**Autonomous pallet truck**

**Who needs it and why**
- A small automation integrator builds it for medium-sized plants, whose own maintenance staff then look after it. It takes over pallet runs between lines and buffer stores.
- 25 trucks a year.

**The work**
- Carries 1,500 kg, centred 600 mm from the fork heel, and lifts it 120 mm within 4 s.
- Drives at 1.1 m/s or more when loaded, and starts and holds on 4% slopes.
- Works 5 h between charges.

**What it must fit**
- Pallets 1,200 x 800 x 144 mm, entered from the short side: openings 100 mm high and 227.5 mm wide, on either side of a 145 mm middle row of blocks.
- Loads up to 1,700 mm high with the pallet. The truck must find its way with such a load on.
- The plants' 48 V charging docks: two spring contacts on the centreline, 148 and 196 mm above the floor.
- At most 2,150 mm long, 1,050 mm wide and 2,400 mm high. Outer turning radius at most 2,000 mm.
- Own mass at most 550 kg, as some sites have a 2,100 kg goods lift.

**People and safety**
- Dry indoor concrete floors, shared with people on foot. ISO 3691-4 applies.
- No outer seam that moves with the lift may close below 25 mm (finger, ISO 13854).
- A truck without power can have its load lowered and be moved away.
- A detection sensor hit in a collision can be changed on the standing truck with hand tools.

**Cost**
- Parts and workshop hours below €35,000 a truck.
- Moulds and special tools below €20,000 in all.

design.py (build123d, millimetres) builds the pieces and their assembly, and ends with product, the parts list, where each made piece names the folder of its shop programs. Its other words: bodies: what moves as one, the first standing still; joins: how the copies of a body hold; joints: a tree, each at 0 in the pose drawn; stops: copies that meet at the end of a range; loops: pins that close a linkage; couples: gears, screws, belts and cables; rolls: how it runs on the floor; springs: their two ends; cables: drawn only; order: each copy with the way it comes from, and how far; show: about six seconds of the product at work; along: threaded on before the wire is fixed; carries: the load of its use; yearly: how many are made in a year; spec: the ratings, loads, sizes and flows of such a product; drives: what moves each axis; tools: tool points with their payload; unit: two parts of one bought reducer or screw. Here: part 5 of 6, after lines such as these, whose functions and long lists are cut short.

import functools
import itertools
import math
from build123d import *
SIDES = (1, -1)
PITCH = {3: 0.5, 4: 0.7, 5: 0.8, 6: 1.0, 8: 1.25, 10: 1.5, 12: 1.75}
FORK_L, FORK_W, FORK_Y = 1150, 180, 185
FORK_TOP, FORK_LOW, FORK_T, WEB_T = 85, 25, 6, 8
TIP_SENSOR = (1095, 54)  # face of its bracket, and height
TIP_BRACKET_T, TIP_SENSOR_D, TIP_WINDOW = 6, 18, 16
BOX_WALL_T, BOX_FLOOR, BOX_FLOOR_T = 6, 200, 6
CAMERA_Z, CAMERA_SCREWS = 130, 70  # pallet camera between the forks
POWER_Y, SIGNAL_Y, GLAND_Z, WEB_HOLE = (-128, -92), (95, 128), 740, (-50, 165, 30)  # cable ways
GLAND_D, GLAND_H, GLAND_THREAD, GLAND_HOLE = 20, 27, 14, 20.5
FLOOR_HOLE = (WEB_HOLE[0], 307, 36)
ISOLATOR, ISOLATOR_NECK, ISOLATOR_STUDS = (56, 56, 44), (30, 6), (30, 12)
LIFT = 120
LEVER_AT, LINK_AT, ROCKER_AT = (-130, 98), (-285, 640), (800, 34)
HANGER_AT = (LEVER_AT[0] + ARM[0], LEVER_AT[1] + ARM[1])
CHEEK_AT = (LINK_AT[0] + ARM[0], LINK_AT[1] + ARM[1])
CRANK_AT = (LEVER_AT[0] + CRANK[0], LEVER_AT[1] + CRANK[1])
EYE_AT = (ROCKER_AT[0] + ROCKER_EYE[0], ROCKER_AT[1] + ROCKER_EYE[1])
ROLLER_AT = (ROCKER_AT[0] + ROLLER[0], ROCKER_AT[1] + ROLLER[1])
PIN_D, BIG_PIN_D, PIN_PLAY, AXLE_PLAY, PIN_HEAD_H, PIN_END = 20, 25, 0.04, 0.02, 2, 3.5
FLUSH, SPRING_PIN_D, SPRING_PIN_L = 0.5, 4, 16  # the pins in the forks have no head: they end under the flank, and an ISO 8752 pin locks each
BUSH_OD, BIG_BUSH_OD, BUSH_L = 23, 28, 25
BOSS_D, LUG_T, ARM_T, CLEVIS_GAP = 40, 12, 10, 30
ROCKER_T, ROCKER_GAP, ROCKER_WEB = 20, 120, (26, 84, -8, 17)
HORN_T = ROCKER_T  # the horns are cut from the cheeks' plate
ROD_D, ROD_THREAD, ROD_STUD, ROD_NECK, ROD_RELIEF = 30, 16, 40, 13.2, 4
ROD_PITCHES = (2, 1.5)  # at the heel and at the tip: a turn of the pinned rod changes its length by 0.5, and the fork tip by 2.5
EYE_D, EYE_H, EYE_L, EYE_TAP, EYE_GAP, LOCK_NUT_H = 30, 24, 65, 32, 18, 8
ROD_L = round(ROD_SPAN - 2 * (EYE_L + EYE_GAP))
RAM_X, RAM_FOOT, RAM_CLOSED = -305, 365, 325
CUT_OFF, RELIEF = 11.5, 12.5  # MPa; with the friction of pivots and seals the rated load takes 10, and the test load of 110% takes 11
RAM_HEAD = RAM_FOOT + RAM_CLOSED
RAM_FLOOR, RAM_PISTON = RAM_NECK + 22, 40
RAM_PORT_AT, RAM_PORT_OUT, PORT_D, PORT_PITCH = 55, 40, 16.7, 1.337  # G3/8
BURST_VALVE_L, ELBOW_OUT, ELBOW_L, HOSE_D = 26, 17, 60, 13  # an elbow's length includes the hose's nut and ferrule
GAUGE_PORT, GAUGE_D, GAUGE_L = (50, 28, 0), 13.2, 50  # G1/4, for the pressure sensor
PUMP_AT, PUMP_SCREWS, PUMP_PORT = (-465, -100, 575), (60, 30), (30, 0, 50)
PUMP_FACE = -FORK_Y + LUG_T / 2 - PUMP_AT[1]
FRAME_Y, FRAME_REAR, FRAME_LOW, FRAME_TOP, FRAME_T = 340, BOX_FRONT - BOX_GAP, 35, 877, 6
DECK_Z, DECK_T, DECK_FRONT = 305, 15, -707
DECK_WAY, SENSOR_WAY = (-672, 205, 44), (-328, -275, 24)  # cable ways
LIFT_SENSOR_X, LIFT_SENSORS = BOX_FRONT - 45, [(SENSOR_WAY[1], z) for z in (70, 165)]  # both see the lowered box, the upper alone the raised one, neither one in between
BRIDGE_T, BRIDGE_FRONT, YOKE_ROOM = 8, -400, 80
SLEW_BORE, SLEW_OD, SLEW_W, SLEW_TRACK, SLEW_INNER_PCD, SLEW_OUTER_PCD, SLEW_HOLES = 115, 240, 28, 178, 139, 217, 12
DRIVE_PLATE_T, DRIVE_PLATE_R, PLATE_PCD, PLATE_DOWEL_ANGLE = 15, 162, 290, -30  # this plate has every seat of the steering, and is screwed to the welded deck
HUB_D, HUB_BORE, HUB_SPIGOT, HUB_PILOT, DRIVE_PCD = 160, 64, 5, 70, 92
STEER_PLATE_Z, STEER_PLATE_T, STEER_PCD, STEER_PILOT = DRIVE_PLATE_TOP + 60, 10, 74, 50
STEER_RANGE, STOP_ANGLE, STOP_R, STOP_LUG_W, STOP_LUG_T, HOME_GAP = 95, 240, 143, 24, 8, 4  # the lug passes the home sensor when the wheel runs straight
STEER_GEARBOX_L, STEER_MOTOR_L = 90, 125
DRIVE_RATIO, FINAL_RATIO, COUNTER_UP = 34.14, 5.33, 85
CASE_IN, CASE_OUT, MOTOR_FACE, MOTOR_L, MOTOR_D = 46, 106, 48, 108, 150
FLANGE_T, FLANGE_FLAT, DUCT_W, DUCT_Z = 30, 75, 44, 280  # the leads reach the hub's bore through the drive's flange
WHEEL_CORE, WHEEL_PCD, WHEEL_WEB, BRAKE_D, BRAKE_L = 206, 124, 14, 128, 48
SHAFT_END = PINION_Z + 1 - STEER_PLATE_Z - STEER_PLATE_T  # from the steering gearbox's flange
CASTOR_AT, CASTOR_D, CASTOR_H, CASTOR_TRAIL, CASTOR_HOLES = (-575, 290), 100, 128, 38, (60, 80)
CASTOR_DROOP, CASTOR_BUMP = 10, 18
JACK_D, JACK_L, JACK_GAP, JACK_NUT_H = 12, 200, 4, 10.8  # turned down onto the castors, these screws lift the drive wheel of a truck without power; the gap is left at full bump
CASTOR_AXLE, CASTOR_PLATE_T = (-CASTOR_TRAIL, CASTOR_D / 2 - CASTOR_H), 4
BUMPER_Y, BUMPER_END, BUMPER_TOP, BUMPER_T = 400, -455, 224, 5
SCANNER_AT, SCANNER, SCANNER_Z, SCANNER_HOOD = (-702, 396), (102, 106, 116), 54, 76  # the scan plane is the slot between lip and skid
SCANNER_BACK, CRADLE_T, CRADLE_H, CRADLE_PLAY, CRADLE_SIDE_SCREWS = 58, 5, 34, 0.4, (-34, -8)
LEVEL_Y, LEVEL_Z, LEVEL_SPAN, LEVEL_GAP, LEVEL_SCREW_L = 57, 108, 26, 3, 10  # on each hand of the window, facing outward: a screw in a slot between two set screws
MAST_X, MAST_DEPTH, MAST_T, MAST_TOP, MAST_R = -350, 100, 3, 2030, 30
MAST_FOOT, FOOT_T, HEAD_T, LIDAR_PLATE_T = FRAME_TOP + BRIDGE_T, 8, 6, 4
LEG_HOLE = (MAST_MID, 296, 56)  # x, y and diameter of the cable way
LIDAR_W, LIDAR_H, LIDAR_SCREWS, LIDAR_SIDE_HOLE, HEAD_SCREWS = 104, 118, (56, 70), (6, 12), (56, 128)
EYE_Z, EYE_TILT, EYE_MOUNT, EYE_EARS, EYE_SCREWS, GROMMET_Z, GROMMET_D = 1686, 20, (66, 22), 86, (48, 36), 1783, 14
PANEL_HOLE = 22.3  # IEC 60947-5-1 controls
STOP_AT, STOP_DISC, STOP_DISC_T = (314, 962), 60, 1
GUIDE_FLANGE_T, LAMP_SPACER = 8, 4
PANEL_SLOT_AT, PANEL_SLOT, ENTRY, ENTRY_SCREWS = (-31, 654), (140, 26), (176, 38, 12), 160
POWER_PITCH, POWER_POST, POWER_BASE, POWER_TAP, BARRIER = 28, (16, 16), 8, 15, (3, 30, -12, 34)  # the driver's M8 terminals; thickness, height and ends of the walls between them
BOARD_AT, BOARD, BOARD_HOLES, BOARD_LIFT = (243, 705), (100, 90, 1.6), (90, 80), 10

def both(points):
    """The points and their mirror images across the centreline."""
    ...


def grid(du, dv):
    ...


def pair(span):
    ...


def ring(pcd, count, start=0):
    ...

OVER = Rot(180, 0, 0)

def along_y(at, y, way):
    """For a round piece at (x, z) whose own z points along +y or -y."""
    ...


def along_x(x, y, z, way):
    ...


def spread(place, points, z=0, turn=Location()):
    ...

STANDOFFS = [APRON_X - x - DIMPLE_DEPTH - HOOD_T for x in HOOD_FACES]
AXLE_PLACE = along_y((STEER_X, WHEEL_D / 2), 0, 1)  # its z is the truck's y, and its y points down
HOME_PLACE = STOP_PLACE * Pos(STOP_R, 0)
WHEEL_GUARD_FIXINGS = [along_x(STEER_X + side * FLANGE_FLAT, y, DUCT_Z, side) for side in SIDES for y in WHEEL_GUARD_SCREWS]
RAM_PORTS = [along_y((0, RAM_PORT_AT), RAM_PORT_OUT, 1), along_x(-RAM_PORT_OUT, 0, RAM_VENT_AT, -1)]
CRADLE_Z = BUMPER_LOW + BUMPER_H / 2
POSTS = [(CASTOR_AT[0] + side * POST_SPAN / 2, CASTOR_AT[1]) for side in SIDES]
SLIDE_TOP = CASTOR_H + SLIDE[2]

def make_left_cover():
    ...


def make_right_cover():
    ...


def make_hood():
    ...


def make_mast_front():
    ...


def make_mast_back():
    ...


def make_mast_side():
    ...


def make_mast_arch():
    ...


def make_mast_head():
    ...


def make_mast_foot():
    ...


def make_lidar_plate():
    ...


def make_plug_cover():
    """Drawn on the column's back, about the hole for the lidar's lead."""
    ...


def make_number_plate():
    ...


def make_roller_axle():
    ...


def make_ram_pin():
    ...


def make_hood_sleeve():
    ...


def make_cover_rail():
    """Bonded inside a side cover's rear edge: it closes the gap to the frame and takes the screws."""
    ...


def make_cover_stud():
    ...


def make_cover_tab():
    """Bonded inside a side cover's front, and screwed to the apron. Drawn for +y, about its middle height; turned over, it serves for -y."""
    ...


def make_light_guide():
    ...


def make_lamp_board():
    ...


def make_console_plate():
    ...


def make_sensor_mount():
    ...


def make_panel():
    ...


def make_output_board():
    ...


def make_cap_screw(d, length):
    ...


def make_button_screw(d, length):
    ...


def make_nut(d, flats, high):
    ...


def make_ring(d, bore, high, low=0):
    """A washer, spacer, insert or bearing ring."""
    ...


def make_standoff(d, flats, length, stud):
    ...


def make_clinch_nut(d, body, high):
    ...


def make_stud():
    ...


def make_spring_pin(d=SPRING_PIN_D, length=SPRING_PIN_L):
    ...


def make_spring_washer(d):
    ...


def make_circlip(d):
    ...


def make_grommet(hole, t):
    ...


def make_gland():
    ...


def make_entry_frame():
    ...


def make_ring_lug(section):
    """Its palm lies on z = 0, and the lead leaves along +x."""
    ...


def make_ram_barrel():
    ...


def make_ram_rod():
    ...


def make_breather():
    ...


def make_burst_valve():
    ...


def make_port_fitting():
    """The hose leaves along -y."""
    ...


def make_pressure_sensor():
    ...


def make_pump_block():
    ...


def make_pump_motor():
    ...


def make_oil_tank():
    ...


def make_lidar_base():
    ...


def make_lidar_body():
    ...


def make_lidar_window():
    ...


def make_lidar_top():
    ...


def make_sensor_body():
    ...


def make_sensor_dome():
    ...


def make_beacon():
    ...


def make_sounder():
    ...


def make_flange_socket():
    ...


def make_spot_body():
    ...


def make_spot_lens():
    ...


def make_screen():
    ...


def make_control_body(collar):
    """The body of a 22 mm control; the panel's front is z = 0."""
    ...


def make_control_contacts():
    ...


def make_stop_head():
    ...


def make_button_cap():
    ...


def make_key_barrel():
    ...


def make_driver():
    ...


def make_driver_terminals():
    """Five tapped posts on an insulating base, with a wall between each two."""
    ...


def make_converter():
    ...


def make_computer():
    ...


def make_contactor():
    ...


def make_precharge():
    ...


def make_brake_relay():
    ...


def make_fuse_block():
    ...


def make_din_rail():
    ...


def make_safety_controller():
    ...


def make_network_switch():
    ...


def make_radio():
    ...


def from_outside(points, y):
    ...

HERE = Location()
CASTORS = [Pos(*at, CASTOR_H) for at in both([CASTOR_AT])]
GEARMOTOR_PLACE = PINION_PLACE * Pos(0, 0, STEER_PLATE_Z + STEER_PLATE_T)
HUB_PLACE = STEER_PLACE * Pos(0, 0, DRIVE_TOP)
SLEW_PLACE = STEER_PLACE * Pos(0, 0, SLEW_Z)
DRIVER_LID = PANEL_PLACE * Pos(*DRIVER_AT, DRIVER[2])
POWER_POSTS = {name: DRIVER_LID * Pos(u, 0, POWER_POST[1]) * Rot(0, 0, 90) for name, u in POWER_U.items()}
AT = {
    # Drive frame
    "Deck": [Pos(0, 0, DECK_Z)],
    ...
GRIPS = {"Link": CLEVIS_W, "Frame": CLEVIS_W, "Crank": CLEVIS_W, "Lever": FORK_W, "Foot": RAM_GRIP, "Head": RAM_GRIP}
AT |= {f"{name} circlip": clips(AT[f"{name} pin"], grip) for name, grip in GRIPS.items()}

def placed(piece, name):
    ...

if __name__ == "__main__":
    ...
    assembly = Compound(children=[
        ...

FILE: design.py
        *placed(make_roller_axle(), "Roller axle"),  # Roller axle
        *placed(make_spring_pin(), "Axle spring pin"),  # Axle spring pin
        *placed(make_ram_barrel(), "Cylinder barrel"),  # Cylinder barrel
        *placed(make_ram_rod(), "Cylinder rod"),  # Cylinder rod
        *placed(make_ram_pin(), "Foot pin"),  # Foot pin
        *placed(make_circlip(BIG_PIN_D), "Foot circlip"),  # Foot circlip
        *placed(make_ram_pin(), "Head pin"),  # Head pin
        *placed(make_circlip(BIG_PIN_D), "Head circlip"),  # Head circlip
        *placed(make_burst_valve(), "Burst valve"),  # Burst valve
        *placed(make_port_fitting(), "Port fitting"),  # Port fitting
        *placed(make_breather(), "Breather"),  # Breather
        *placed(make_pressure_sensor(), "Pressure sensor"),  # Pressure sensor
        *placed(make_pump_block(), "Pump block"),  # Pump block
        *placed(make_pump_motor(), "Pump motor"),  # Pump motor
        *placed(make_oil_tank(), "Oil tank"),  # Oil tank
        *placed(make_cap_screw(8, 25), "Pump screw"),  # Pump screw
        *placed(make_panel(), "Panel"),  # Panel
        *placed(make_cap_screw(6, 12), "Panel screw"),  # Panel screw
        *placed(make_gland(), "Panel gland"),  # Panel gland
        *placed(make_nut(GLAND_D, 26, 6), "Panel gland nut"),  # Panel gland nut
        *placed(make_entry_frame(), "Entry frame"),  # Entry frame
        *placed(make_cap_screw(4, 12), "Entry screw"),  # Entry screw
        *placed(make_driver(), "Motor driver"),  # Motor driver
        *placed(make_driver_terminals(), "Driver terminals"),  # Driver terminals
        *placed(make_ring_lug(16), "Phase lug"),  # Phase lug
        *placed(make_ring_lug(25), "Supply lug"),  # Supply lug
        *placed(make_spring_washer(8), "Lug washer"),  # Lug washer
        *placed(make_cap_screw(8, 16), "Lug screw"),  # Lug screw
        *placed(make_converter(), "Converter"),  # Converter
        *placed(make_computer(), "Computer"),  # Computer
        *placed(make_contactor(), "Contactor"),  # Contactor
        *placed(make_precharge(), "Precharge"),  # Precharge
        *placed(make_brake_relay(), "Brake relay"),  # Brake relay
        *placed(make_fuse_block(), "Fuse block"),  # Fuse block
        *placed(make_cap_screw(4, 8), "Unit screw"),  # Unit screw
        *placed(make_din_rail(), "Mounting rail"),  # Mounting rail
        *placed(make_button_screw(4, 6), "Rail screw"),  # Rail screw
        *placed(make_safety_controller(), "Safety controller"),  # Safety controller
        *placed(make_network_switch(), "Network switch"),  # Network switch
        *placed(make_radio(), "Radio"),  # Radio
        *placed(make_standoff(3, 5.5, BOARD_LIFT, 6), "Board standoff"),  # Board standoff
        *placed(make_output_board(), "Output board"),  # Output board
        *placed(make_cap_screw(3, 6), "Board screw"),  # Board screw
        *placed(make_mast_front(), "Mast front"),  # Mast front
        *placed(make_mast_back(), "Mast back"),  # Mast back
        *placed(make_mast_side(), "Mast side"),  # Mast side
        *placed(make_mast_arch(), "Mast arch"),  # Mast arch
        *placed(make_mast_head(), "Mast head"),  # Mast head
        *placed(make_mast_foot(), "Mast foot"),  # Mast foot
        *placed(make_cap_screw(8, 16), "Mast screw"),  # Mast screw
        *placed(make_number_plate(), "Number plate"),  # Number plate
        *placed(make_lidar_plate(), "Lidar plate"),  # Lidar plate
        *placed(make_lidar_base(), "Lidar base"),  # Lidar base
        *placed(make_lidar_body(), "Lidar body"),  # Lidar body
        *placed(make_lidar_window(), "Lidar window"),  # Lidar window
        *placed(make_lidar_top(), "Lidar top"),  # Lidar top
        *placed(make_cap_screw(5, 12), "Lidar screw"),  # Lidar screw
        *placed(make_button_screw(5, 10), "Head screw"),  # Head screw
        *placed(make_grommet(GROMMET_D, MAST_T), "Lidar grommet"),  # Lidar grommet
        *placed(make_plug_cover(), "Plug cover"),  # Plug cover
        *placed(make_button_screw(4, 8), "Plug cover screw"),  # Plug cover screw
        *placed(make_sensor_mount(), "Sensor mount"),  # Sensor mount
        *placed(make_sensor_body(), "Obstacle sensor"),  # Obstacle sensor
        *placed(make_sensor_dome(), "Sensor dome"),  # Sensor dome
        *placed(make_cap_screw(3, 12), "Sensor screw"),  # Sensor screw
        *placed(make_clinch_nut(5, 8.7, 2), "Mount nut"),  # Mount nut
        *placed(make_button_screw(5, 10), "Mount screw"),  # Mount screw
        *placed(make_grommet(GROMMET_D, MAST_T), "Mast grommet"),  # Mast grommet
        *placed(make_beacon(), "Status lamp"),  # Status lamp
        *placed(make_button_screw(3, 6), "Status lamp screw"),  # Status lamp screw
        *placed(make_sounder(), "Sounder"),  # Sounder
        *placed(make_button_screw(4, 8), "Sounder screw"),  # Sounder screw
        *placed(make_flange_socket(), "Rescue socket"),  # Rescue socket
        *placed(make_button_screw(4, 8), "Rescue socket screw"),  # Rescue socket screw
        *placed(make_left_cover(), "Left cover"),  # Left cover
        *placed(make_right_cover(), "Right cover"),  # Right cover
        *placed(make_cover_rail(), "Cover rail"),  # Cover rail
        *placed(make_cover_tab(), "Cover tab"),  # Cover tab
        *placed(make_hood_sleeve(), "Tab sleeve"),  # Tab sleeve
        *placed(make_button_screw(6, 12), "Tab screw"),  # Tab screw
        *placed(make_ring(6, 5, 8, -8), "Cover insert"),  # Cover insert
        *placed(make_cover_stud(), "Cover stud"),  # Cover stud
        *placed(make_button_screw(5, 16), "Cover screw"),  # Cover screw
        *placed(make_light_guide(), "Light guide"),  # Light guide
        *placed(make_ring(6, 3.2, LAMP_SPACER), "Lamp spacer"),  # Lamp spacer
        *placed(make_lamp_board(), "Lamp board"),  # Lamp board
        *placed(make_cap_screw(3, 12), "Lamp screw"),  # Lamp screw
        *placed(make_ring(STOP_DISC, PANEL_HOLE, STOP_DISC_T), "Stop disc"),  # Stop disc
        *placed(make_control_body(8), "Stop button"),  # Stop button
        *placed(make_stop_head(), "Stop head"),  # Stop head
        *placed(make_nut(22, 27, 5), "Stop nut"),  # Stop nut
        *placed(make_control_contacts(), "Stop contacts"),  # Stop contacts

        *placed(make_hood(), "Hood"),  # Hood
        *placed(make_console_plate(), "Console plate"),  # Console plate
        *placed(make_stud(), "Screen stud"),  # Screen stud
        *placed(make_screen(), "Screen"),  # Screen
        *placed(make_nut(3, 5.5, 2.4), "Screen nut"),  # Screen nut
        *placed(make_control_body(6), "Control body"),  # Control body
        *placed(make_button_cap(), "Start cap"),  # Start cap
        *placed(make_button_cap(), "Reset cap"),  # Reset cap
        *placed(make_key_barrel(), "Key barrel"),  # Key barrel
        *placed(make_nut(22, 27, 5), "Control nut"),  # Control nut
        *placed(make_control_contacts(), "Control contacts"),  # Control contacts
        *placed(make_spot_body(), "Floor lamp"),  # Floor lamp
        *placed(make_spot_lens(), "Floor lamp lens"),  # Floor lamp lens
        *placed(make_cap_screw(4, 8), "Floor lamp screw"),  # Floor lamp screw
        *placed(make_standoff(6, 10, STANDOFFS[0], 8), "Long standoff"),  # Long standoff
        *placed(make_standoff(6, 10, STANDOFFS[1], 8), "Short standoff"),  # Short standoff
        *placed(make_hood_sleeve(), "Hood sleeve"),  # Hood sleeve
        *placed(make_button_screw(6, 12), "Hood screw"),  # Hood screw
        *placed(make_button_screw(6, 16), "Crown screw"),  # Crown screw
    ])


# What each piece is

def made(folder, material, finish, threads=()):
    return {"folder": folder, "material": material, "finish": finish} | ({"threads": threads} if threads else {})


def standard(name, finish=None):
    return {"bought": name} | ({"finish": finish} if finish else {})


def unit(name, finish, material, grams, threads=()):
    return {"bought": name, "finish": finish, "material": material, "grams": grams} | ({"threads": threads} if threads else {})


def tapped(places, d, depth, pitch=0, male=False):
    """Threads that run depth down the z of each place."""
    return [{"male": male, "d": d, "pitch": pitch or PITCH[d], "from": point(at), "to": point(at, 0, 0, -depth)} for at in places]


def point(place, x=0, y=0, z=0):
    return [round(value, 3) for value in (place * Pos(x, y, z)).position]


def grommet(hole, t, grams):
    return unit(f"cable grommet for a hole of {hole} in {t} plate", SHEATH, "rubber EPDM", grams)


def standoff(d, flats, length, stud, grams):
    return unit(f"hexagon spacer M{d}, {length:g} long, {flats} across flats, with a stud of {stud}", "nickel", "brass", grams, tapped([HERE], d, stud, male=True) + tapped([Pos(0, 0, length)], d, min(2 * d, length - 3)))


S235, S355, C45, ALLOY, FREE_CUTTING = "mild steel S235", "structural steel S355", "steel C45", "alloy steel 42CrMo4", "free-cutting steel 11SMnPb30"
BLACK, BLUE, ZINC, BLACKENED, TYRE = "#1a1a1b paint", "#3f86d8 paint", "zinc steel", "blackened steel", "#8a5a24 plastic"
SHEATH, PLUS, PHASE, SAFE, PATCH = "black rubber", "#c02020 plastic", "#e87010 plastic", "#e8c010 plastic", "grey plastic"
LINED = "mild steel strip with sintered bronze and PTFE lining"
WOVEN = "mild steel strip with woven PTFE fabric"
DRIVE_NAME = "wheel drive 250 x 80 with antistatic tyre, 48 V 2.2 kW motor, spur gearbox 34.14:1, safety encoder and 24 V 16 N m spring brake"
GEARMOTOR_NAME = "servo motor 48 V 400 W with planetary gearbox 40:1 and multi-turn absolute safety encoder"
SLEW_NAME = "bolted crossed roller bearing 115 x 240 x 28, static 135 kN"
CASTOR_NAME = "heavy swivel castor with antistatic polyurethane wheel 100 x 40, 128 high, holes 80 x 60, 400 kg"
ROLLER_NAME = "pallet roller 76 x 110, polyurethane on steel, seats 47 x 14"
RAM_NAME = "hydraulic cylinder 50/30, stroke 120, G3/8, 200 bar"
PUMP_NAME = f"hydraulic power pack 48 V 1.2 kW, 4.7 l/min, with {RELIEF} MPa relief, check, flow control and 24 V lowering valve with manual override"
DRIVER_NAME = "two-channel motor driver 48 V, 140 A and 30 A peak, with 24 V logic supply, brake output, encoder outputs and safe torque off"
SCANNER_NAME = "safety laser scanner 275 degrees, 24 V 4 W"
LIDAR_NAME = "navigation lidar 360 degrees, PoE 10 W"
EYE_NAME = "dome lidar for obstacles, PoE 7 W"
STOP_NAME = "emergency stop 22 mm with a 32 mm mushroom head, twist release, 2 NC"
CONTROL_NAME = "industrial push button or key switch 22 mm, 1 NO, 24 V"
SPOT_NAME = "blue floor warning lamp 24 V 6 W"
ISOLATOR_NAME = "battery isolator 48 V 250 A with lockable knob, for a hole of 30"
BUSH = unit("dry bush ISO 3547 20 x 23 x 25, steel-backed PTFE", "tin-plated steel", LINED, 19)
GLAND_NAME = "cable gland M20 x 1.5 with a long thread, cable 7 to 13, nylon"
GLAND = unit(GLAND_NAME, "grey plastic", "PA6", 14, tapped([HERE], GLAND_D, GLAND_THREAD, 1.5, male=True))
GLAND_NUT = unit(GLAND_NAME, "grey plastic", "PA6", 2, tapped([Pos(0, 0, 6)], GLAND_D, 6, 1.5))
WASHER = unit("large or penny washer ISO7093 M8, 24 x 2, zinc steel", ZINC, "steel", 6.2)
SMALL_CIRCLIP = unit("shaft circlip DIN 471 20 x 1.2, groove 19 x 1.3", BLACKENED, "spring steel", 1.3) | {"flexible": True}
BIG_CIRCLIP = unit("shaft circlip DIN 471 25 x 1.2, groove 23.9 x 1.3", BLACKENED, "spring steel", 1.9) | {"flexible": True}
SPRING_PIN = unit("slotted spring pin ISO 8752 4 x 16, heavy duty, 11.24 kN", "oiled spring steel", "spring steel", 0.93)
SHIM = unit("bronze thrust washer 20 x 35 x 2", "bronze", "phosphor bronze", 11)
BIG_SHIM = unit("bronze thrust washer 25 x 35 x 1.5", "bronze", "phosphor bronze", 6)
SENSOR_NUT = unit("sensor lock nut M18 x 1", "nickel", "brass", 8, tapped([Pos(0, 0, 4)], TIP_SENSOR_D, 4, 1))
BARREL = tapped([Pos(0, 0, 40)], TIP_SENSOR_D, 60, 1, male=True)
PROXIMITY = unit("inductive proximity sensor M18, range 8, 24 V", "nickel", "brass", 60, BARREL)
PORT_THREAD = tapped([HERE], PORT_D, 10, PORT_PITCH, male=True)
PUMP_THREADS = tapped([along_y(at, PUMP_FACE, -1) for at in grid(*PUMP_SCREWS)], 8, 18) + tapped([along_y(PUMP_PORT[:2], PUMP_PORT[2], 1)], PORT_D, 12, PORT_PITCH)
PUMP_THREADS += tapped([along_x(*GAUGE_PORT, 1)], GAUGE_D, 12, PORT_PITCH)
HOUSING_THREADS = tapped(spread(AXLE_PLACE.inverse() * HUB_PLACE, ring(DRIVE_PCD, 4, 45)), 10, FLANGE_T) + tapped([AXLE_PLACE.inverse() * at for at in WHEEL_GUARD_FIXINGS], 5, 12)
ROD_THREADS = [thread for turn, pitch in zip((HERE, OVER), ROD_PITCHES) for thread in tapped([turn * Pos(0, 0, -ROD_L / 2)], ROD_THREAD, ROD_STUD, pitch, male=True)]
EYE_THREADS = [tapped([along_x(EYE_L, 0, BUSH_L / 2, 1)], ROD_THREAD, EYE_TAP, pitch) for pitch in ROD_PITCHES]
CONTROL_THREAD = tapped([HERE], 22, 13, 1.5, male=True)
CONTROL_NUT_THREAD = tapped([Pos(0, 0, 5)], 22, 5, 1.5)

PIECES = {
    # Drive frame
    "Deck": made("deck", S355, BLACK, tapped(spread(HERE, both([CASTOR_AT]), DECK_T), JACK_D, DECK_T)),
    "Frame back": made("frame_back", S235, BLACK, tapped(spread(HERE, LIFT_SENSORS, FRAME_T), TIP_SENSOR_D, FRAME_T, 1)),
    "Frame side": made("frame_side", S235, BLACK),
    "Bridge": made("bridge", S235, BLACK),
    "Bulkhead": made("bulkhead", S235, BLACK),
    "Apron": made("apron", S235, BLACK),
    "Shelf": made("shelf", S235, BLACK),
    "Hanger": made("hanger", S355, BLACK),
    "Cross beam": made("cross_beam", S355, BLACK),
    "Cheek": made("cheek", S355, BLACK),
    "Ram lug": made("ram_lug", S355, BLACK),
    "Frame boss": made("boss", S355, BLACK),
    "Frame bush": BUSH,
    "Lifting socket": made("lifting_socket", C45, ZINC),
    "Socket nut": standard("ISO4035 M20x1.5"),
    "Fan": unit("axial fan 80 x 80 x 25, 24 V 2 W, 64 m3/h", "black plastic", "PBT", 85),
    "Finger guard": unit("plastic finger guard 80 x 80, holes 71.5", "black plastic", "ABS", 11),
    "Fan screw": standard("ISO4762 M4x35"),
    "Lift sensor": PROXIMITY,
    "Lift sensor nut": SENSOR_NUT,
    "Crown nut": standard("CLINCH M6"),
    "Deck grommet": grommet(DECK_WAY[2], DECK_T, 9),
    "Sensor grommet": grommet(SENSOR_WAY[2], DECK_T, 5),
    "Leg grommet": grommet(LEG_HOLE[2], BRIDGE_T + FOOT_T, 12),
    # Bumper
    "Bumper top": made("bumper_top", S235, BLACK),
    "Bumper front": made("bumper_front", S235, BLACK),
    "Bumper side": made("bumper_side", S235, BLACK),
    "Guard seat": made("guard_seat", S235, BLACK),
    "Scanner guard": made("scanner_guard", S235, BLACK),
    "Guard screw": standard("ISO10642 M6x12", BLACKENED),
    "Bumper lip": made("bumper_lip", S235, BLACK),
    "Lip lug": made("lip_lug", S235, BLACK),
    "Lip screw": standard("ISO10642 M8x16", BLACKENED),
    "Bumper screw": standard("ISO4762 M8x16"),
    "Skid": made("skid", S235, BLACK),
    "Skid spacer": made("skid_spacer", FREE_CUTTING, BLACKENED),
    "Skid screw": standard("ISO7380 M8x40", BLACKENED),
    "Scanner cradle": made("scanner_cradle", S235, BLACK),
    "Scanner body": unit(SCANNER_NAME, "#f0c000 paint", "aluminium", 520, tapped(from_outside([(x, CRADLE_Z) for x in CRADLE_SIDE_SCREWS], SCANNER[1] / 2), 5, 9)),
    "Scanner window": unit(SCANNER_NAME, "black plastic", "PC", 330),
    "Scanner lamp": unit(SCANNER_NAME, "#40e060 plastic", "PC", 0.2),
    "Scanner screw": standard("ISO7380 M5x12", BLACKENED),
    "Levelling screw": standard(f"ISO4026 M5x{LEVEL_SCREW_L}", BLACKENED),
    "Cradle washer": standard("ISO7089 M5", BLACKENED),
    "Cradle screw": standard("ISO4762 M5x16", BLACKENED),
    "Contact block": made("contact_block", "acetal (POM)", "black plastic"),
    "Charging contact": made("charging_contact", "brass C360", "nickel"),
    "Contact post": made("contact_post", "brass C360", "nickel"),
    "Contact screw": standard("ISO10642 M6x25", "nickel"),
    "Terminal screw": standard("ISO10642 M6x30", "nickel"),
    "Contact washer": unit("spring lock washer M6, DIN 127 B, 6.1 x 11.8 x 1.6", ZINC, "spring steel", 1),
    "Contact nut": standard("ISO4032 M6"),
    "Cable lug": unit("right-angle cable lug 10 mm2, M6", "nickel", "copper", 5),
    "Lug nut": standard("ISO4032 M6"),
    "Block screw": standard("ISO10642 M5x16", BLACKENED),
    # Castors
    "Castor slide": made("castor_slide", S235, ZINC),
    "Castor post": made("castor_post", ALLOY, "nickel"),
    "Post screw": standard("ISO4762 M8x20"),
    "Castor spring": made("castor_spring", "spring steel", "steel"),
    "Guide bush": unit("flanged composite bush 16 x 18 x 12, flange 24", "tin-plated steel", LINED, 6.3),
    "Stop washer": WASHER,
    "Stop screw": standard("ISO4762 M8x16"),
    "Jack nut": standard("ISO4032 M12"),
    "Jack screw": unit("hexagon screw M12 x 200, 18 across flats, threaded to the head, zinc steel", ZINC, "steel", 162, tapped([HERE], JACK_D, JACK_L, male=True)),
    "Castor plate": unit(CASTOR_NAME, ZINC, "steel", 370),
    "Castor fork": unit(CASTOR_NAME, ZINC, "steel", 440),
    "Castor wheel": unit(CASTOR_NAME, TYRE, "polyurethane on aluminium", 460),
    "Castor screw": standard("ISO4762 M8x12"),
    # Steering
    "Drive plate": made("drive_plate", S355, ZINC, tapped([HOME_PLACE * Pos(0, 0, DRIVE_PLATE_T)], TIP_SENSOR_D, DRIVE_PLATE_T, 1)),
    "Plate shim": unit("steel shim washer 13 x 30 x 1", "steel", "steel", 4.5),
    "Plate dowel": standard("ISO2338 10x30"),
    "Plate screw": standard("ISO4762 M12x30"),
    "Slewing outer ring": unit(SLEW_NAME, "steel", "bearing steel", 3971),
    "Slewing inner ring": unit(SLEW_NAME, "steel", "bearing steel", 2829, tapped(spread(HERE, ring(SLEW_INNER_PCD, SLEW_HOLES), SLEW_W), 8, SLEW_W)),
    "Slewing screw": standard("ISO4762 M8x30"),
    "Swivel hub": made("swivel_hub", C45, BLACKENED),
    "Hub screw": standard("ISO4762 M8x45"),
    "Drive screw": standard("ISO4762 M10x65"),
    "Drive dowel": standard("ISO2338 10x30"),
    "Diamond pin": unit("diamond locating pin 10 x 30 with collar, hardened and ground, shank p6, head g6 with lands of 2", "steel", "bearing steel 100Cr6", 16),
    "Swivel seal": unit("split cable grommet with strain relief for five cables, for a bore of 64", SHEATH, "rubber EPDM", 70),
    "Wheel guard": made("wheel_guard", S235, ZINC),
    "Wheel guard screw": standard("ISO7380 M5x10"),
    "Steering gear": made("steering_gear", C45, "steel"),
    "Gear screw": standard("ISO4762 M8x35"),
    "Stop lug": made("stop_lug", S355, ZINC),
    "Stop lug screw": standard("ISO4762 M8x45"),
    "End post": made("steering_post", FREE_CUTTING, BLACKENED),
    "End post washer": WASHER,
    "End post screw": standard("ISO4762 M8x90"),
    "Home sensor": PROXIMITY,
    "Home sensor nut": SENSOR_NUT,
    "Steering post": made("steering_post", FREE_CUTTING, BLACKENED),
    "Steering plate": made("steering_plate", S235, ZINC),
    "Steering plate washer": unit("heavy washer DIN 7349 M8, 8.4 x 21 x 4, zinc steel", ZINC, "steel", 9.1),
    "Steering plate screw": standard("ISO4762 M8x90"),
    "Steering gearbox": unit(GEARMOTOR_NAME, BLACKENED, "steel", 1500, tapped(spread(HERE, ring(STEER_PCD, 4, 45), 0, OVER), 6, 14)),
    "Steering shaft": unit(GEARMOTOR_NAME, "steel", "steel", 1100, tapped([Pos(0, 0, SHAFT_END) * OVER], 8, 19)),
    "Steering motor": unit(GEARMOTOR_NAME, "black paint", "aluminium", 1050),
    "Steering rotor": unit(GEARMOTOR_NAME, "steel", "steel", 420),
    "Gearbox screw": standard("ISO4762 M6x20"),
    "Key": unit("key 6 x 6 x 28 with round ends, DIN 6885", "steel", C45, 7.6),
    "Steering pinion": made("steering_pinion", ALLOY, "steel"),
    "Pinion washer": made("pinion_washer", S235, ZINC),
    "Pinion screw": standard("ISO4762 M8x20"),
    # Wheel drive
    "Drive housing": unit(DRIVE_NAME, "dark grey paint", "cast iron", 11000, HOUSING_THREADS),
    "Hub bearing": unit(DRIVE_NAME, "steel", "bearing steel", 260),
    "Hub seal": unit(DRIVE_NAME, "black rubber", "rubber NBR", 30),
    "Wheel hub": unit(DRIVE_NAME, "steel", "steel", 4600, tapped(spread(HERE, ring(WHEEL_PCD, 6), 0, OVER), 10, 16)),
    "Wheel centre": unit(DRIVE_NAME, "dark grey paint", "cast iron", 5300),
    "Drive tyre": unit(DRIVE_NAME, TYRE, "polyurethane", 1500),
    "Wheel bolt": unit(DRIVE_NAME, BLACKENED, "steel", 28),
    "Countershaft": unit(DRIVE_NAME, "steel", "steel", 2400),
    "Traction motor": unit(DRIVE_NAME, "dark grey paint", "aluminium", 1800),
    "Traction stator": unit(DRIVE_NAME, "copper", "copper on electrical steel", 5200),
    "Traction rotor": unit(DRIVE_NAME, "steel", "steel", 3300),
    "Rotor bearing": unit(DRIVE_NAME, "steel", "bearing steel", 69),
    "Traction encoder": unit(DRIVE_NAME, "black plastic", "aluminium", 120),
    "Brake": unit(DRIVE_NAME, ZINC, "steel", 3000),
    "Brake disc": unit(DRIVE_NAME, "dark grey plastic", "aluminium with friction linings", 200),
    # Load frame
    "Box shell": made("box_shell", S235, BLACK),
    "Box front": made("box_front", S355, BLACK),
    "Box floor": made("box_floor", S235, BLACK),
    "Stiffener": made("stiffener", S355, BLACK),
    "Yoke": made("yoke", S355, BLACK),
    "Box lug": made("box_lug", S355, BLACK),
    "Box boss": made("boss", S355, BLACK),
    "Box bush": BUSH,
    "Fork top": made("fork_top", S355, BLACK),
    "Fork web": made("fork_web", S355, BLACK),
    "Fork nose": made("fork_nose", S235, BLACK),
    "Pin keeper": made("pin_keeper", S235, BLACK),
    "Conduit": made("conduit", S235, BLACK),
    "Tip bracket": made("tip_bracket", S235, BLACK, tapped([Pos(0, TIP_SENSOR[1], TIP_BRACKET_T)], TIP_SENSOR_D, TIP_BRACKET_T, 1)),
    "Tip sensor": unit("photoelectric safety distance sensor M18, two outputs, 24 V", "nickel", "brass", 60, BARREL),
    "Tip sensor nut": SENSOR_NUT,
    "Pallet camera": unit("depth camera, 24 V 6 W", "black paint", "aluminium", 220, tapped(spread(HERE, pair(CAMERA_SCREWS)), 5, 10)),
    "Camera screw": standard("ISO7380 M5x12", BLACKENED),
    "Conduit bush": unit("ribbed end bush for square tube 10 x 1, hole 5", "black plastic", "HDPE", 0.6),
    "Web grommet": grommet(WEB_HOLE[2], WEB_T, 4),
    "Floor grommet": grommet(FLOOR_HOLE[2], BOX_FLOOR_T, 4),
    "Box gland": GLAND,
    "Box gland nut": GLAND_NUT,
    "Battery": unit("lithium iron phosphate battery 48 V 100 Ah with protection board, thermistors and 160 A fuse, and a fused 30 A charging input that wakes the board", "grey paint", "steel", 52000),
    "Battery screw": standard("ISO4762 M6x10"),
    "Battery strap": made("battery_strap", S235, ZINC),
    "Strap nut": standard("CLINCH M6"),
    "Strap screw": standard("ISO7380 M6x16", BLACKENED),
    "Left cap": made("left_cap", "PA12", BLUE),
    "Right cap": made("right_cap", "PA12", BLUE),
    "Cap screw": standard("ISO7380 M5x10", BLACKENED),
    "Lid insert": standard("INSERT M4x8"),
    "Lid": made("lid", S235, BLACK),
    "Lid screw": standard("ISO7380 M4x8", BLACKENED),
    "Isolator": unit(ISOLATOR_NAME, "black plastic", "PA6", 260, tapped([Pos(0, 0, ISOLATOR_NECK[1])], *ISOLATOR_NECK, 1.5, male=True)),
    "Isolator nut": unit(ISOLATOR_NAME, "black plastic", "PA6", 3, tapped([Pos(0, 0, 5)], ISOLATOR_NECK[0], 5, 1.5)),
    "Isolator knob": unit(ISOLATOR_NAME, "black plastic", "PA6", 18),
    "Charging socket": unit("flange socket with cap, 2 poles, 60 V 30 A, for a hole of 24", "black plastic", "PA6", 22),
    "Charging socket screw": standard("ISO7380 M4x12", BLACKENED),
    "Charging socket nut": standard("ISO4032 M4"),
    # Lift linkage
    "Lever tube": made("lever_tube", S355, BLACK),
    "Lever plate": made("lever_plate", S355, BLACK),
    "Cross tube": made("cross_tube", S355, BLACK),
    "Lever bush": unit("dry bush ISO 3547 25 x 28 x 25, steel-backed PTFE", "tin-plated steel", LINED, 23),
    "Lever shim": BIG_SHIM,
    "Hanger shim": SHIM,
    "Lever pin": made("lever_pin", ALLOY, "steel"),
    "Lever circlip": BIG_CIRCLIP,
    "Link plate": made("link_plate", S355, BLACK),
    "Link web": made("link_web", S235, BLACK),
    "Link pin": made("link_pin", ALLOY, "steel"),
    "Link shim": SHIM,
    "Link circlip": SMALL_CIRCLIP,
    "Frame pin": made("link_pin", ALLOY, "steel"),
    "Frame circlip": SMALL_CIRCLIP,
    "Push rod": made("push_rod", ALLOY, ZINC, ROD_THREADS),
    "Crank lock nut": standard("ISO4035 M16"),
    "Lock nut": standard("ISO4035 M16x1.5"),
    "Crank eye": made("crank_eye", S355, ZINC, EYE_THREADS[0]),
    "Rod eye": made("rod_eye", S355, ZINC, EYE_THREADS[1]),
    "Eye bush": unit("dry bush ISO 3547 20 x 23 x 25, steel-backed PTFE fabric, 180 MPa moving", "tin-plated steel", WOVEN, 19),
    "Crank pin": made("link_pin", ALLOY, "steel"),
    "Crank shim": SHIM,
    "Crank circlip": SMALL_CIRCLIP,
    "Horn pin": made("horn_pin", ALLOY, "steel"),
    "Horn spring pin": SPRING_PIN,
    "Rocker web": made("rocker_web", S355, BLACK),
    "Rocker horn": made("rocker_horn", S355, BLACK),
    "Rocker cheek": made("rocker_cheek", S355, BLACK),
    "Rocker bush": unit("dry bush ISO 3547 25 x 28 x 20, steel-backed PTFE fabric, 180 MPa moving", "tin-plated steel", WOVEN, 18),
    "Rocker shim": BIG_SHIM,
    "Rocker pin": made("rocker_pin", ALLOY, "steel"),
    "Rocker spring pin": unit("slotted spring pin ISO 8752 6 x 30, heavy duty, 26.04 kN", "oiled spring steel", "spring steel", 3.9),
    "Roller core": unit(ROLLER_NAME, "steel", "steel", 1090),
    "Roller tyre": unit(ROLLER_NAME, TYRE, "polyurethane", 250),
    "Roller sleeve": made("roller_sleeve", FREE_CUTTING, "steel"),
    "Bearing outer ring": standard("BEARING 6204"),
    "Bearing inner ring": standard("BEARING 6204"),
    "Roller spacer": made("roller_spacer", FREE_CUTTING, ZINC),
    "Roller axle": made("roller_axle", ALLOY, "steel"),
    "Axle spring pin": SPRING_PIN,
    # Hydraulics
    "Cylinder barrel": unit(RAM_NAME, "black paint", "steel", 3300, tapped(RAM_PORTS, PORT_D, 12, PORT_PITCH)),
    "Cylinder rod": unit(RAM_NAME, "chrome", "steel", 2300),
    "Foot pin": made("ram_pin", ALLOY, "steel"),
    "Foot circlip": BIG_CIRCLIP,
    "Head pin": made("ram_pin", ALLOY, "steel"),
    "Head circlip": BIG_CIRCLIP,
    "Burst valve": unit("hose burst valve G3/8, shuts at 10 l/min, 350 bar", ZINC, "steel", 70, PORT_THREAD + tapped([Pos(0, 0, BURST_VALVE_L)], PORT_D, 12, PORT_PITCH)),
    "Port fitting": unit("adjustable hydraulic elbow G3/8 with the swivel end of a DN6 hose, 250 bar", ZINC, "steel", 160, PORT_THREAD),
    "Breather": unit("breather plug G3/8", "brass", "brass", 45, PORT_THREAD),
    "Pressure sensor": unit("pressure sensor G1/4, 160 bar, 24 V", "steel", "stainless steel 304", 70, tapped([HERE], GAUGE_D, 10, PORT_PITCH, male=True)),
    "Pump block": unit(PUMP_NAME, "aluminium", "aluminium", 2600, PUMP_THREADS),
    "Pump motor": unit(PUMP_NAME, "black paint", "steel", 6000),
    "Oil tank": unit(PUMP_NAME, "white plastic", "PP", 1000),
    "Pump screw": standard("ISO4762 M8x25"),
    # Electrical panel
    "Panel": made("panel", "galvanised steel DX51D", ZINC),
    "Panel screw": standard("ISO4762 M6x12"),
    "Panel gland": GLAND,
    "Panel gland nut": GLAND_NUT,
    "Entry frame": unit("split cable entry frame with strain relief for seven cables, brass threads M4", "black plastic", "PA6", 90, tapped(spread(HERE, pair(ENTRY_SCREWS), ENTRY[2]), 4, ENTRY[2])),
    "Entry screw": standard("ISO4762 M4x12"),
    "Motor driver": unit(DRIVER_NAME, "aluminium", "aluminium", 1400),
    "Driver terminals": unit(DRIVER_NAME, "black plastic", "brass in PBT", 190, tapped([DRIVER_LID.inverse() * at for at in POWER_POSTS.values()], 8, POWER_TAP)),
    "Phase lug": unit("bare ring terminal 16 mm2, M8", "tin", "copper, tinned", 4.5),
    "Supply lug": unit("bare ring terminal 25 mm2, M8", "tin", "copper, tinned", 6.6),
    "Lug washer": unit("spring lock washer M8, DIN 127 B, 8.1 x 14.8 x 2", ZINC, "spring steel", 1.8),
    "Lug screw": standard("ISO4762 M8x16"),
    "Converter": unit("isolated converter 48 V to 24 V, 300 W, with remote on/off", "aluminium", "aluminium", 650),
    "Computer": unit("fanless navigation computer 24 V 45 W", "dark grey paint", "aluminium", 1300),
    "Contactor": unit("sealed contactor 48 V 150 A, coil 24 V, with box terminals", "black plastic", "PBT", 430),
    "Precharge": unit("precharge relay with a 47 ohm 25 W resistor, 48 V, coil 24 V", "black plastic", "PBT", 90),
    "Brake relay": unit("safety relay module with four force-guided changeover contacts of 6 A and a feedback contact, coil 24 V", "#f0c000 plastic", "PC", 120),
    "Fuse block": unit("distribution block with box terminals and fuses of 125 A, 63 A, 50 A, 10 A and 3 A", "black plastic", "PBT", 640),
    "Unit screw": standard("ISO4762 M4x8"),
    "Mounting rail": unit("mounting rail EN 60715 35 x 7.5, 170 long", ZINC, "steel", 62),
    "Rail screw": standard("ISO7380 M4x6"),
    "Safety controller": unit("safety controller with speed and angle monitor, 24 V 8 W, rail clip", "#f0c000 plastic", "PC", 380),
    "Network switch": unit("Ethernet switch with three PoE outputs, 24 V 30 W, rail clip", "grey plastic", "PC", 280),
    "Radio": unit("wireless network client, PoE 4 W, rail clip", "grey plastic", "PC", 190),
    "Board standoff": standoff(3, 5.5, BOARD_LIFT, 6, 2),
    "Output board": made("output_board", "FR4", "green plastic"),
    "Board screw": standard("ISO4762 M3x6"),
    # Mast
    "Mast front": made("mast_front", S235, BLACK),
    "Mast back": made("mast_back", S235, BLACK),
    "Mast side": made("mast_side", S235, BLACK),
    "Mast arch": made("mast_arch", S235, BLACK),
    "Mast head": made("mast_head", S235, BLACK),
    "Mast foot": made("mast_foot", S235, BLACK),
    "Mast screw": standard("ISO4762 M8x16"),
    "Number plate": made("number_plate", "acrylic", "black plastic"),
    "Lidar plate": made("lidar_plate", S235, BLACK),
    "Lidar base": unit(LIDAR_NAME, "#109c8c paint", "aluminium", 300, tapped(spread(HERE, grid(*LIDAR_SCREWS), 0, OVER), 5, 10)),
    "Lidar body": unit(LIDAR_NAME, BLACK, "aluminium", 300),
    "Lidar window": unit(LIDAR_NAME, "#5c1410 plastic", "PC", 160),
    "Lidar top": unit(LIDAR_NAME, "black plastic", "PC", 40),
    "Lidar screw": standard("ISO4762 M5x12"),
    "Head screw": standard("ISO7380 M5x10", BLACKENED),
    "Lidar grommet": grommet(GROMMET_D, MAST_T, 1),
    "Plug cover": made("plug_cover", "PA12", "black plastic"),
    "Plug cover screw": standard("ISO7380 M4x8", BLACKENED),
    "Sensor mount": made("sensor_mount", "PA12", "black plastic"),
    "Obstacle sensor": unit(EYE_NAME, "dark grey paint", "aluminium", 215, tapped(spread(HERE, grid(*EYE_SCREWS), 0, OVER), 3, 8)),
    "Sensor dome": unit(EYE_NAME, "#141c2c plastic", "PC", 50),
    "Sensor screw": standard("ISO4762 M3x12"),
    "Mount nut": standard("CLINCH M5"),
    "Mount screw": standard("ISO7380 M5x10", BLACKENED),
    "Mast grommet": grommet(GROMMET_D, MAST_T, 1),
    "Status lamp": unit("status lamp 24 V 2 W", "dark grey plastic", "PC", 40),
    "Status lamp screw": standard("ISO7380 M3x6", BLACKENED),
    "Sounder": unit("flush warning sounder 24 V 3 W, 95 dB(A)", "black plastic", "ABS", 90),
    "Sounder screw": standard("ISO7380 M4x8", BLACKENED),
    "Rescue socket": unit("flange socket with cap, 4 poles, 24 V 5 A, for a hole of 24", "black plastic", "PA6", 20),
    "Rescue socket screw": standard("ISO7380 M4x8", BLACKENED),
    # Side covers
    "Left cover": made("left_cover", "ABS", BLUE),
    "Right cover": made("right_cover", "ABS", BLUE),
    "Cover rail": made("cover_rail", "ABS", "black plastic"),
    "Cover tab": made("cover_tab", "ABS", "black plastic"),
    "Tab sleeve": made("hood_sleeve", FREE_CUTTING, BLACKENED),
    "Tab screw": standard("ISO7380 M6x12", BLACKENED),
    "Cover insert": standard("INSERT M5x8"),
    "Cover stud": made("cover_stud", FREE_CUTTING, ZINC),
    "Cover screw": standard("ISO7380 M5x16"),
    "Light guide": made("light_guide", "acrylic", "#cfe4ff plastic"),
    "Lamp spacer": unit("round spacer M3 x 4, bore 3.2, outside 6, nylon", "white plastic", "PA6", 0.1),
    "Lamp board": made("lamp_board", "FR4", "white plastic"),
    "Lamp screw": standard("ISO4762 M3x12"),
    "Stop disc": unit("yellow backing disc 60 for a 22 mm stop button", "#f2b400 plastic", "PVC", 3),
    "Stop button": unit(STOP_NAME, "black plastic", "PA6", 14, CONTROL_THREAD),
    "Stop head": unit(STOP_NAME, "#c81e1e plastic", "PA6", 14),
    "Stop nut": unit(STOP_NAME, "black plastic", "PA6", 2, CONTROL_NUT_THREAD),
    "Stop contacts": unit(STOP_NAME, "grey plastic", "PA6", 26),
    # Hood
    "Hood": made("hood", "ABS", "#1e1e20 plastic"),
    "Console plate": made("console_plate", "aluminium 5052-H32", BLACK),
    "Screen stud": standard("STUD M3x10", BLACKENED),
    "Screen": unit("touchscreen 7 inch, 24 V 8 W", "#4a4f52 plastic", "glass on aluminium", 450),
    "Screen nut": standard("ISO4032 M3"),
    "Control body": unit(CONTROL_NAME, "black plastic", "PA6", 10, CONTROL_THREAD),
    "Start cap": unit(CONTROL_NAME, "#20c070 plastic", "PC", 2),
    "Reset cap": unit(CONTROL_NAME, "black plastic", "PC", 2),
    "Key barrel": unit(CONTROL_NAME, "nickel", "zinc", 14),
    "Control nut": unit(CONTROL_NAME, "black plastic", "PA6", 2, CONTROL_NUT_THREAD),
    "Control contacts": unit(CONTROL_NAME, "grey plastic", "PA6", 20),
    "Floor lamp": unit(SPOT_NAME, "black paint", "aluminium", 190),
    "Floor lamp lens": unit(SPOT_NAME, "#2838ff plastic", "PC", 18),
    "Floor lamp screw": standard("ISO4762 M4x8"),
    "Long standoff": standoff(6, 10, STANDOFFS[0], 8, 20),
    "Short standoff": standoff(6, 10, STANDOFFS[1], 8, 8),
    "Hood sleeve": made("hood_sleeve", FREE_CUTTING, BLACKENED),
    "Hood screw": standard("ISO7380 M6x12", BLACKENED),
    "Crown screw": standard("ISO7380 M6x16", BLACKENED),
}


# Bodies and joins

HANDS = (("left", 1), ("right", -1))
THICK = {"Lever plate": ARM_T, "Link plate": ARM_T, "Rocker horn": HORN_T, "Rocker cheek": ROCKER_T, "Fork web": WEB_T, "Ram lug": LUG_T, "Yoke": LUG_T}


def every(*names):
    return [f"{name}-{k}" for name in names for k in range(1, len(AT[name]) + 1)]


def of_side(side, *names):
    """The copies of these pieces on the left (1) or right (-1) of the truck."""
    return [copy for name in names for k, copy in enumerate(every(name)) if (k < len(AT[name]) / 2) == (side > 0)]


def join(kind, *pairs):
    """Joins the copies of each pair of pieces in turn; the fewer are shared out evenly among the others."""
    joins = []
    for a, b in ((every(first), every(second)) for first, second in pairs):
        count = max(len(a), len(b))
        joins += [[a[k * len(a) // count], b[k * len(b) // count], kind] for k in range(count)]
    return joins


def pressed(pin, *plates):
    """Each copy of a pin is pressed into the nearest plate; the copies take these kinds of plate in turn."""
    joins = []
    for copy, at, plate in zip(every(pin), AT[pin], itertools.cycle(plates)):
        away = [abs((place * Pos(0, 0, THICK[plate] / 2)).position.Y - at.position.Y) for place in AT[plate]]
        joins.append([every(plate)[away.index(min(away))], copy, "press"])
    return joins


WHEEL_DRIVE = {
    "drive unit": ("Drive housing", "Hub bearing", "Hub seal", "Traction motor", "Traction stator", "Rotor bearing", "Traction encoder", "Brake"),
    "drive wheel": ("Wheel hub", "Wheel centre", "Drive tyre", "Wheel bolt"),
    "countershaft": ("Countershaft",),
    "traction rotor": ("Traction rotor", "Brake disc"),
}
SWIVEL = ("Slewing inner ring", "Swivel hub", "Hub screw", "Drive screw", "Drive dowel", "Diamond pin", "Swivel seal", "Wheel guard", "Wheel guard screw", "Steering gear", "Gear screw", "Stop lug", "Stop lug screw")
LOAD_FRAME = ("Box shell", "Box front", "Box floor", "Stiffener", "Yoke", "Box lug", "Box boss", "Box bush", "Fork top", "Fork web", "Fork nose", "Pin keeper", "Tip bracket", "Tip sensor", "Tip sensor nut",
              "Pallet camera", "Camera screw", "Conduit", "Conduit bush", "Web grommet", "Floor grommet", "Box gland", "Box gland nut",
              "Battery", "Battery screw", "Battery strap", "Strap nut", "Strap screw", "Left cap", "Right cap", "Cap screw", "Lid insert", "Lid", "Lid screw",
              "Isolator", "Isolator nut", "Isolator knob", "Charging socket", "Charging socket screw", "Charging socket nut",
              "Lever pin", "Lever circlip", "Lever shim", "Rocker pin", "Rocker spring pin", "Rocker shim", "Head pin", "Head circlip")
SIDE_BODIES = {
    "link": ("Link plate", "Link web", "Link pin", "Link circlip", "Link shim"),
    "rod": ("Push rod", "Crank lock nut", "Lock nut", "Crank eye", "Rod eye", "Eye bush"),
    "rocker": ("Rocker web", "Rocker horn", "Rocker cheek", "Rocker bush", "Horn pin", "Horn spring pin", "Roller sleeve", "Bearing inner ring", "Roller spacer", "Roller axle", "Axle spring pin"),
    "roller": ("Roller core", "Roller tyre", "Bearing outer ring"),
    "castor slide": ("Castor slide", "Castor post", "Post screw", "Stop washer", "Stop screw", "Castor plate", "Castor screw"),
    "castor fork": ("Castor fork",),
    "castor wheel": ("Castor wheel",),
}
BODIES = {
    "chassis": every("Deck"),
    **{body: every(*names) for body, names in WHEEL_DRIVE.items()},
    "steering shaft": every("Steering shaft", "Key", "Steering pinion", "Pinion washer", "Pinion screw"),
    "steering rotor": every("Steering rotor"),
    "load frame": every(*LOAD_FRAME),
    "levers": every("Cross tube", "Lever tube", "Lever plate", "Lever bush", "Hanger shim", "Crank pin", "Crank shim", "Crank circlip"),
    "cylinder": every("Cylinder barrel", "Breather", "Burst valve") + ["Port fitting-1"],
    "piston": every("Cylinder rod"),
    **{f"{hand} {body}": of_side(side, *names) for hand, side in HANDS for body, names in SIDE_BODIES.items()},
}
BODIES["drive unit"] += every(*SWIVEL)
for hand, side in HANDS:
    for k, body in enumerate(("levers", f"{hand} link")):
        BODIES[body] += [of_side(side, name)[k] for name in ("Frame pin", "Frame circlip")]

# Every screw of steering, wheel drive, castors, bumper, pump, battery and mast, but not the jack screws, is set with medium threadlocker, which has no join of its own here
JOINS = [
    *join("weld", ("Deck", "Frame back"), ("Deck", "Frame side"), ("Frame back", "Frame side"), ("Bridge", "Frame side"), ("Bridge", "Frame back"), ("Bridge", "Bulkhead"), ("Deck", "Apron"),
          ("Frame side", "Shelf"), ("Deck", "Hanger"), ("Frame back", "Hanger"), ("Deck", "Cheek"), ("Deck", "Ram lug"), ("Deck", "Cross beam"), ("Cross beam", "Hanger")),
    *[[plate, boss, "weld"] for side in SIDES for plate, boss in zip(of_side(side, "Hanger", "Cheek"), of_side(side, "Frame boss"))],
    *join("weld", ("Bumper top", "Bumper front"), ("Bumper top", "Bumper side"), ("Bumper top", "Guard seat")),  # the seats from below only, so that the guards lie flat
    *[[wall, lug, "weld"] for side in SIDES for wall, lug in zip(every("Bumper front") * 2 + of_side(side, "Bumper side"), of_side(side, "Lip lug"))],
    *join("weld", ("Mast front", "Mast side"), ("Mast back", "Mast side"), ("Mast front", "Mast arch"), ("Mast back", "Mast arch"), ("Mast head", "Mast front"), ("Mast head", "Mast back"),
          ("Mast head", "Mast side"), ("Mast foot", "Mast front"), ("Mast foot", "Mast back"), ("Mast foot", "Mast side"), ("Mast foot", "Mast arch")),
    *join("weld", ("Box shell", "Box front"), ("Box shell", "Box floor"), ("Box front", "Box floor"), ("Box front", "Stiffener"), ("Box shell", "Stiffener"), ("Box front", "Yoke"), ("Box front", "Box lug"),
          ("Box lug", "Box boss"), ("Fork top", "Fork web"), ("Fork top", "Fork nose"), ("Fork nose", "Fork web"), ("Fork top", "Tip bracket"), ("Fork top", "Conduit"), ("Box shell", "Fork top"), ("Box shell", "Fork web"),
          ("Box floor", "Fork web"), ("Box front", "Fork web"), ("Fork top", "Pin keeper")),
    *join("weld", ("Lever tube", "Lever plate"), ("Link web", "Link plate"), ("Rocker web", "Rocker horn"), ("Rocker web", "Rocker cheek")),
    *[["Cross tube-1", of_side(side, "Lever plate")[side > 0], "weld"] for side in SIDES],
    *join("press", ("Frame boss", "Frame bush"), ("Box boss", "Box bush"), ("Lever tube", "Lever bush"), ("Swivel hub", "Drive dowel"), ("Swivel hub", "Diamond pin"),
          ("Rocker cheek", "Rocker bush"), ("Roller core", "Bearing outer ring"),
          ("Drive plate", "Plate dowel"), ("Swivel hub", "Swivel seal"), ("Console plate", "Screen stud"), ("Conduit", "Conduit bush"), ("Battery strap", "Strap nut"), ("Bulkhead", "Crown nut"), ("Mast front", "Mount nut")),
    *[[plate, bush, "press"] for side in SIDES for plate, bush in zip(["Deck-1", *of_side(side, "Shelf")] * 2, of_side(side, "Guide bush"))],
    *[[eye, bush, "press"] for side in SIDES for eye, bush in zip(of_side(side, "Crank eye", "Rod eye"), of_side(side, "Eye bush"))],
    *pressed("Frame pin", "Lever plate", "Link plate"), *pressed("Crank pin", "Lever plate"), *pressed("Link pin", "Link plate"), *pressed("Lever pin", "Fork web"),
    *pressed("Foot pin", "Ram lug"), *pressed("Head pin", "Yoke"),
    *pressed("Horn spring pin", "Rocker horn"), *pressed("Axle spring pin", "Rocker cheek"),
    *join("press", ("Rocker pin", "Rocker spring pin"), ("Horn pin", "Horn spring pin"), ("Roller axle", "Axle spring pin")),
    *join("press", ("Cover rail", "Cover insert")),
    *[[f"{hand.title()} cap-1", insert, "press"] for hand, side in HANDS for insert in of_side(side, "Lid insert")],
    *[[f"{hand.title()} cover-1", copy, "glue"] for hand, side in HANDS for copy in of_side(side, "Cover rail", "Cover tab", "Light guide")],
    *join("glue", ("Hood", "Console plate"), ("Mast front", "Number plate")),
    *join("snap", *[(f"{name} pin", f"{name} circlip") for name in GRIPS]),
    *join("clamp", ("Mounting rail", "Safety controller"), ("Mounting rail", "Network switch"), ("Mounting rail", "Radio")),
]


# Joints

X, Y, Z = [1, 0, 0], [0, 1, 0], [0, 0, 1]


def hinge(name, on, moves, at, axis=Y, **more):
    return {"name": name, "type": "hinge", "on": on, "moves": moves, "at": list(at), "axis": axis, **more}


def pivot(at, side):
    return [at[0], side * FORK_Y, at[1]]

JOINTS = [
    hinge("steering", "chassis", "drive unit", point(SLEW_PLACE), Z, range=[-STEER_RANGE, STEER_RANGE]),
    hinge("steering shaft", "chassis", "steering shaft", point(GEARMOTOR_PLACE), Z),
    hinge("steering rotor", "chassis", "steering rotor", point(GEARMOTOR_PLACE, z=STEER_GEARBOX_L), Z),
    hinge("traction", "drive unit", "drive wheel", point(AXLE_PLACE)),
    hinge("countershaft", "drive unit", "countershaft", point(AXLE_PLACE, 0, -COUNTER_UP, CASE_OUT - 30)),
    hinge("traction rotor", "drive unit", "traction rotor", point(AXLE_PLACE, z=-MOTOR_FACE)),
    hinge("cylinder foot", "chassis", "cylinder", pivot((RAM_X, RAM_FOOT), 0)),
    {"name": "lift", "type": "slide", "on": "cylinder", "moves": "piston", "at": pivot((RAM_X, RAM_FOOT + RAM_FLOOR), 0), "axis": Z, "range": [0, LIFT]},
    hinge("levers", "chassis", "levers", pivot(HANGER_AT, 1)),
    hinge("load frame", "levers", "load frame", pivot(LEVER_AT, 1)),
]
LOOPS = [
    {"between": ["piston", "load frame"], "at": pivot((RAM_X, RAM_HEAD), 0), "axis": Y},
]
STOPS_AT = [{"joint": "lift", "at": end, "between": ["Cylinder rod-1", "Cylinder barrel-1"]} for end in (0, LIFT)]
STOPS_AT += [{"joint": "steering", "at": side * STEER_RANGE, "between": ["Stop lug-1", *of_side(side, "End post")]} for side in SIDES]
SPRINGS = []
for (hand, side), castor in zip(HANDS, CASTORS):
    JOINTS += [
        hinge(f"{hand} link", "chassis", f"{hand} link", pivot(CHEEK_AT, side)),
        hinge(f"{hand} rod", "levers", f"{hand} rod", pivot(CRANK_AT, side)),
        hinge(f"{hand} rocker", "load frame", f"{hand} rocker", pivot(ROCKER_AT, side)),
        hinge(f"{hand} roller", f"{hand} rocker", f"{hand} roller", pivot(ROLLER_AT, side)),
        {"name": f"{hand} castor spring", "type": "slide", "on": "chassis", "moves": f"{hand} castor slide", "at": [POSTS[0][0], side * POSTS[0][1], BUMPER_TOP], "axis": Z,
         "range": [-CASTOR_DROOP, CASTOR_BUMP]},  # a castor droops only over a hollow in the floor or under its jack screw
        hinge(f"{hand} castor swivel", f"{hand} castor slide", f"{hand} castor fork", point(castor, z=-10), Z),
        hinge(f"{hand} castor wheel", f"{hand} castor fork", f"{hand} castor wheel", point(castor, CASTOR_AXLE[0], 0, CASTOR_AXLE[1])),
    ]
    LOOPS += [
        {"between": [f"{hand} link", "load frame"], "at": pivot(LINK_AT, side), "axis": Y},
        {"between": [f"{hand} rod", f"{hand} rocker"], "at": pivot(EYE_AT, side), "axis": Y},
    ]
    STOPS_AT += [
        {"joint": f"{hand} castor spring", "at": -CASTOR_DROOP, "between": [of_side(side, "Stop washer")[0], of_side(side, "Guide bush")[0]]},
        {"joint": f"{hand} castor spring", "at": CASTOR_BUMP, "between": [of_side(side, "Castor post")[0], of_side(side, "Guide bush")[1]]},
    ]
    SPRINGS += [{"copy": copy, "from": [f"{hand} castor slide", [x, side * y, SLIDE_TOP]], "to": ["chassis", [x, side * y, BUMPER_TOP]]} for copy, (x, y) in zip(of_side(side, "Castor spring"), POSTS)]


# Order of assembly

FRONT, REAR, ABOVE, BELOW = [-1, 0, 0], X, Z, [0, 0, -1]


def put(copies, way=ABOVE, travel=100):
    return {"put": copies, "from": list(way), "travel": travel}


def bring(copies, *moves):
    return {"put": copies, "path": [list(move) for move in moves]}


def way_of(place, axis=(0, 0, 1)):
    return [round(value, 6) for value in (place * Pos(*axis)).position - place.position]


def fit(name, travel, side=0, back=False):
    """Steps for the copies of a piece, each coming in along its own z."""
    steps = {}
    for copy, at in zip(every(name), AT[name]):
        if not side or copy in of_side(side, name):
            steps.setdefault(tuple(way_of(at, (0, 0, -1 if back else 1))), []).append(copy)
    return [put(copies, way, travel) for way, copies in steps.items()]


def sideways(name, travel, side=0):
    """Steps for plates that come in pairs, one from each hand."""
    return [put([copy], [0, (-1) ** k, 0], travel) for k, copy in enumerate(of_side(side, name) if side else every(name))]


def pin(name, grip, side=0):
    return [*fit(f"{name} pin", grip + 10, side), *fit(f"{name} circlip", 10, side)]


def group(name, *steps):
    return {"group": name, "steps": list(steps)}


def locked_pin(name, spring_pin, grip, side=0, travel=SPRING_PIN_L + 4):
    return [*fit(name, grip + 10, side), *fit(spring_pin, travel, side)]
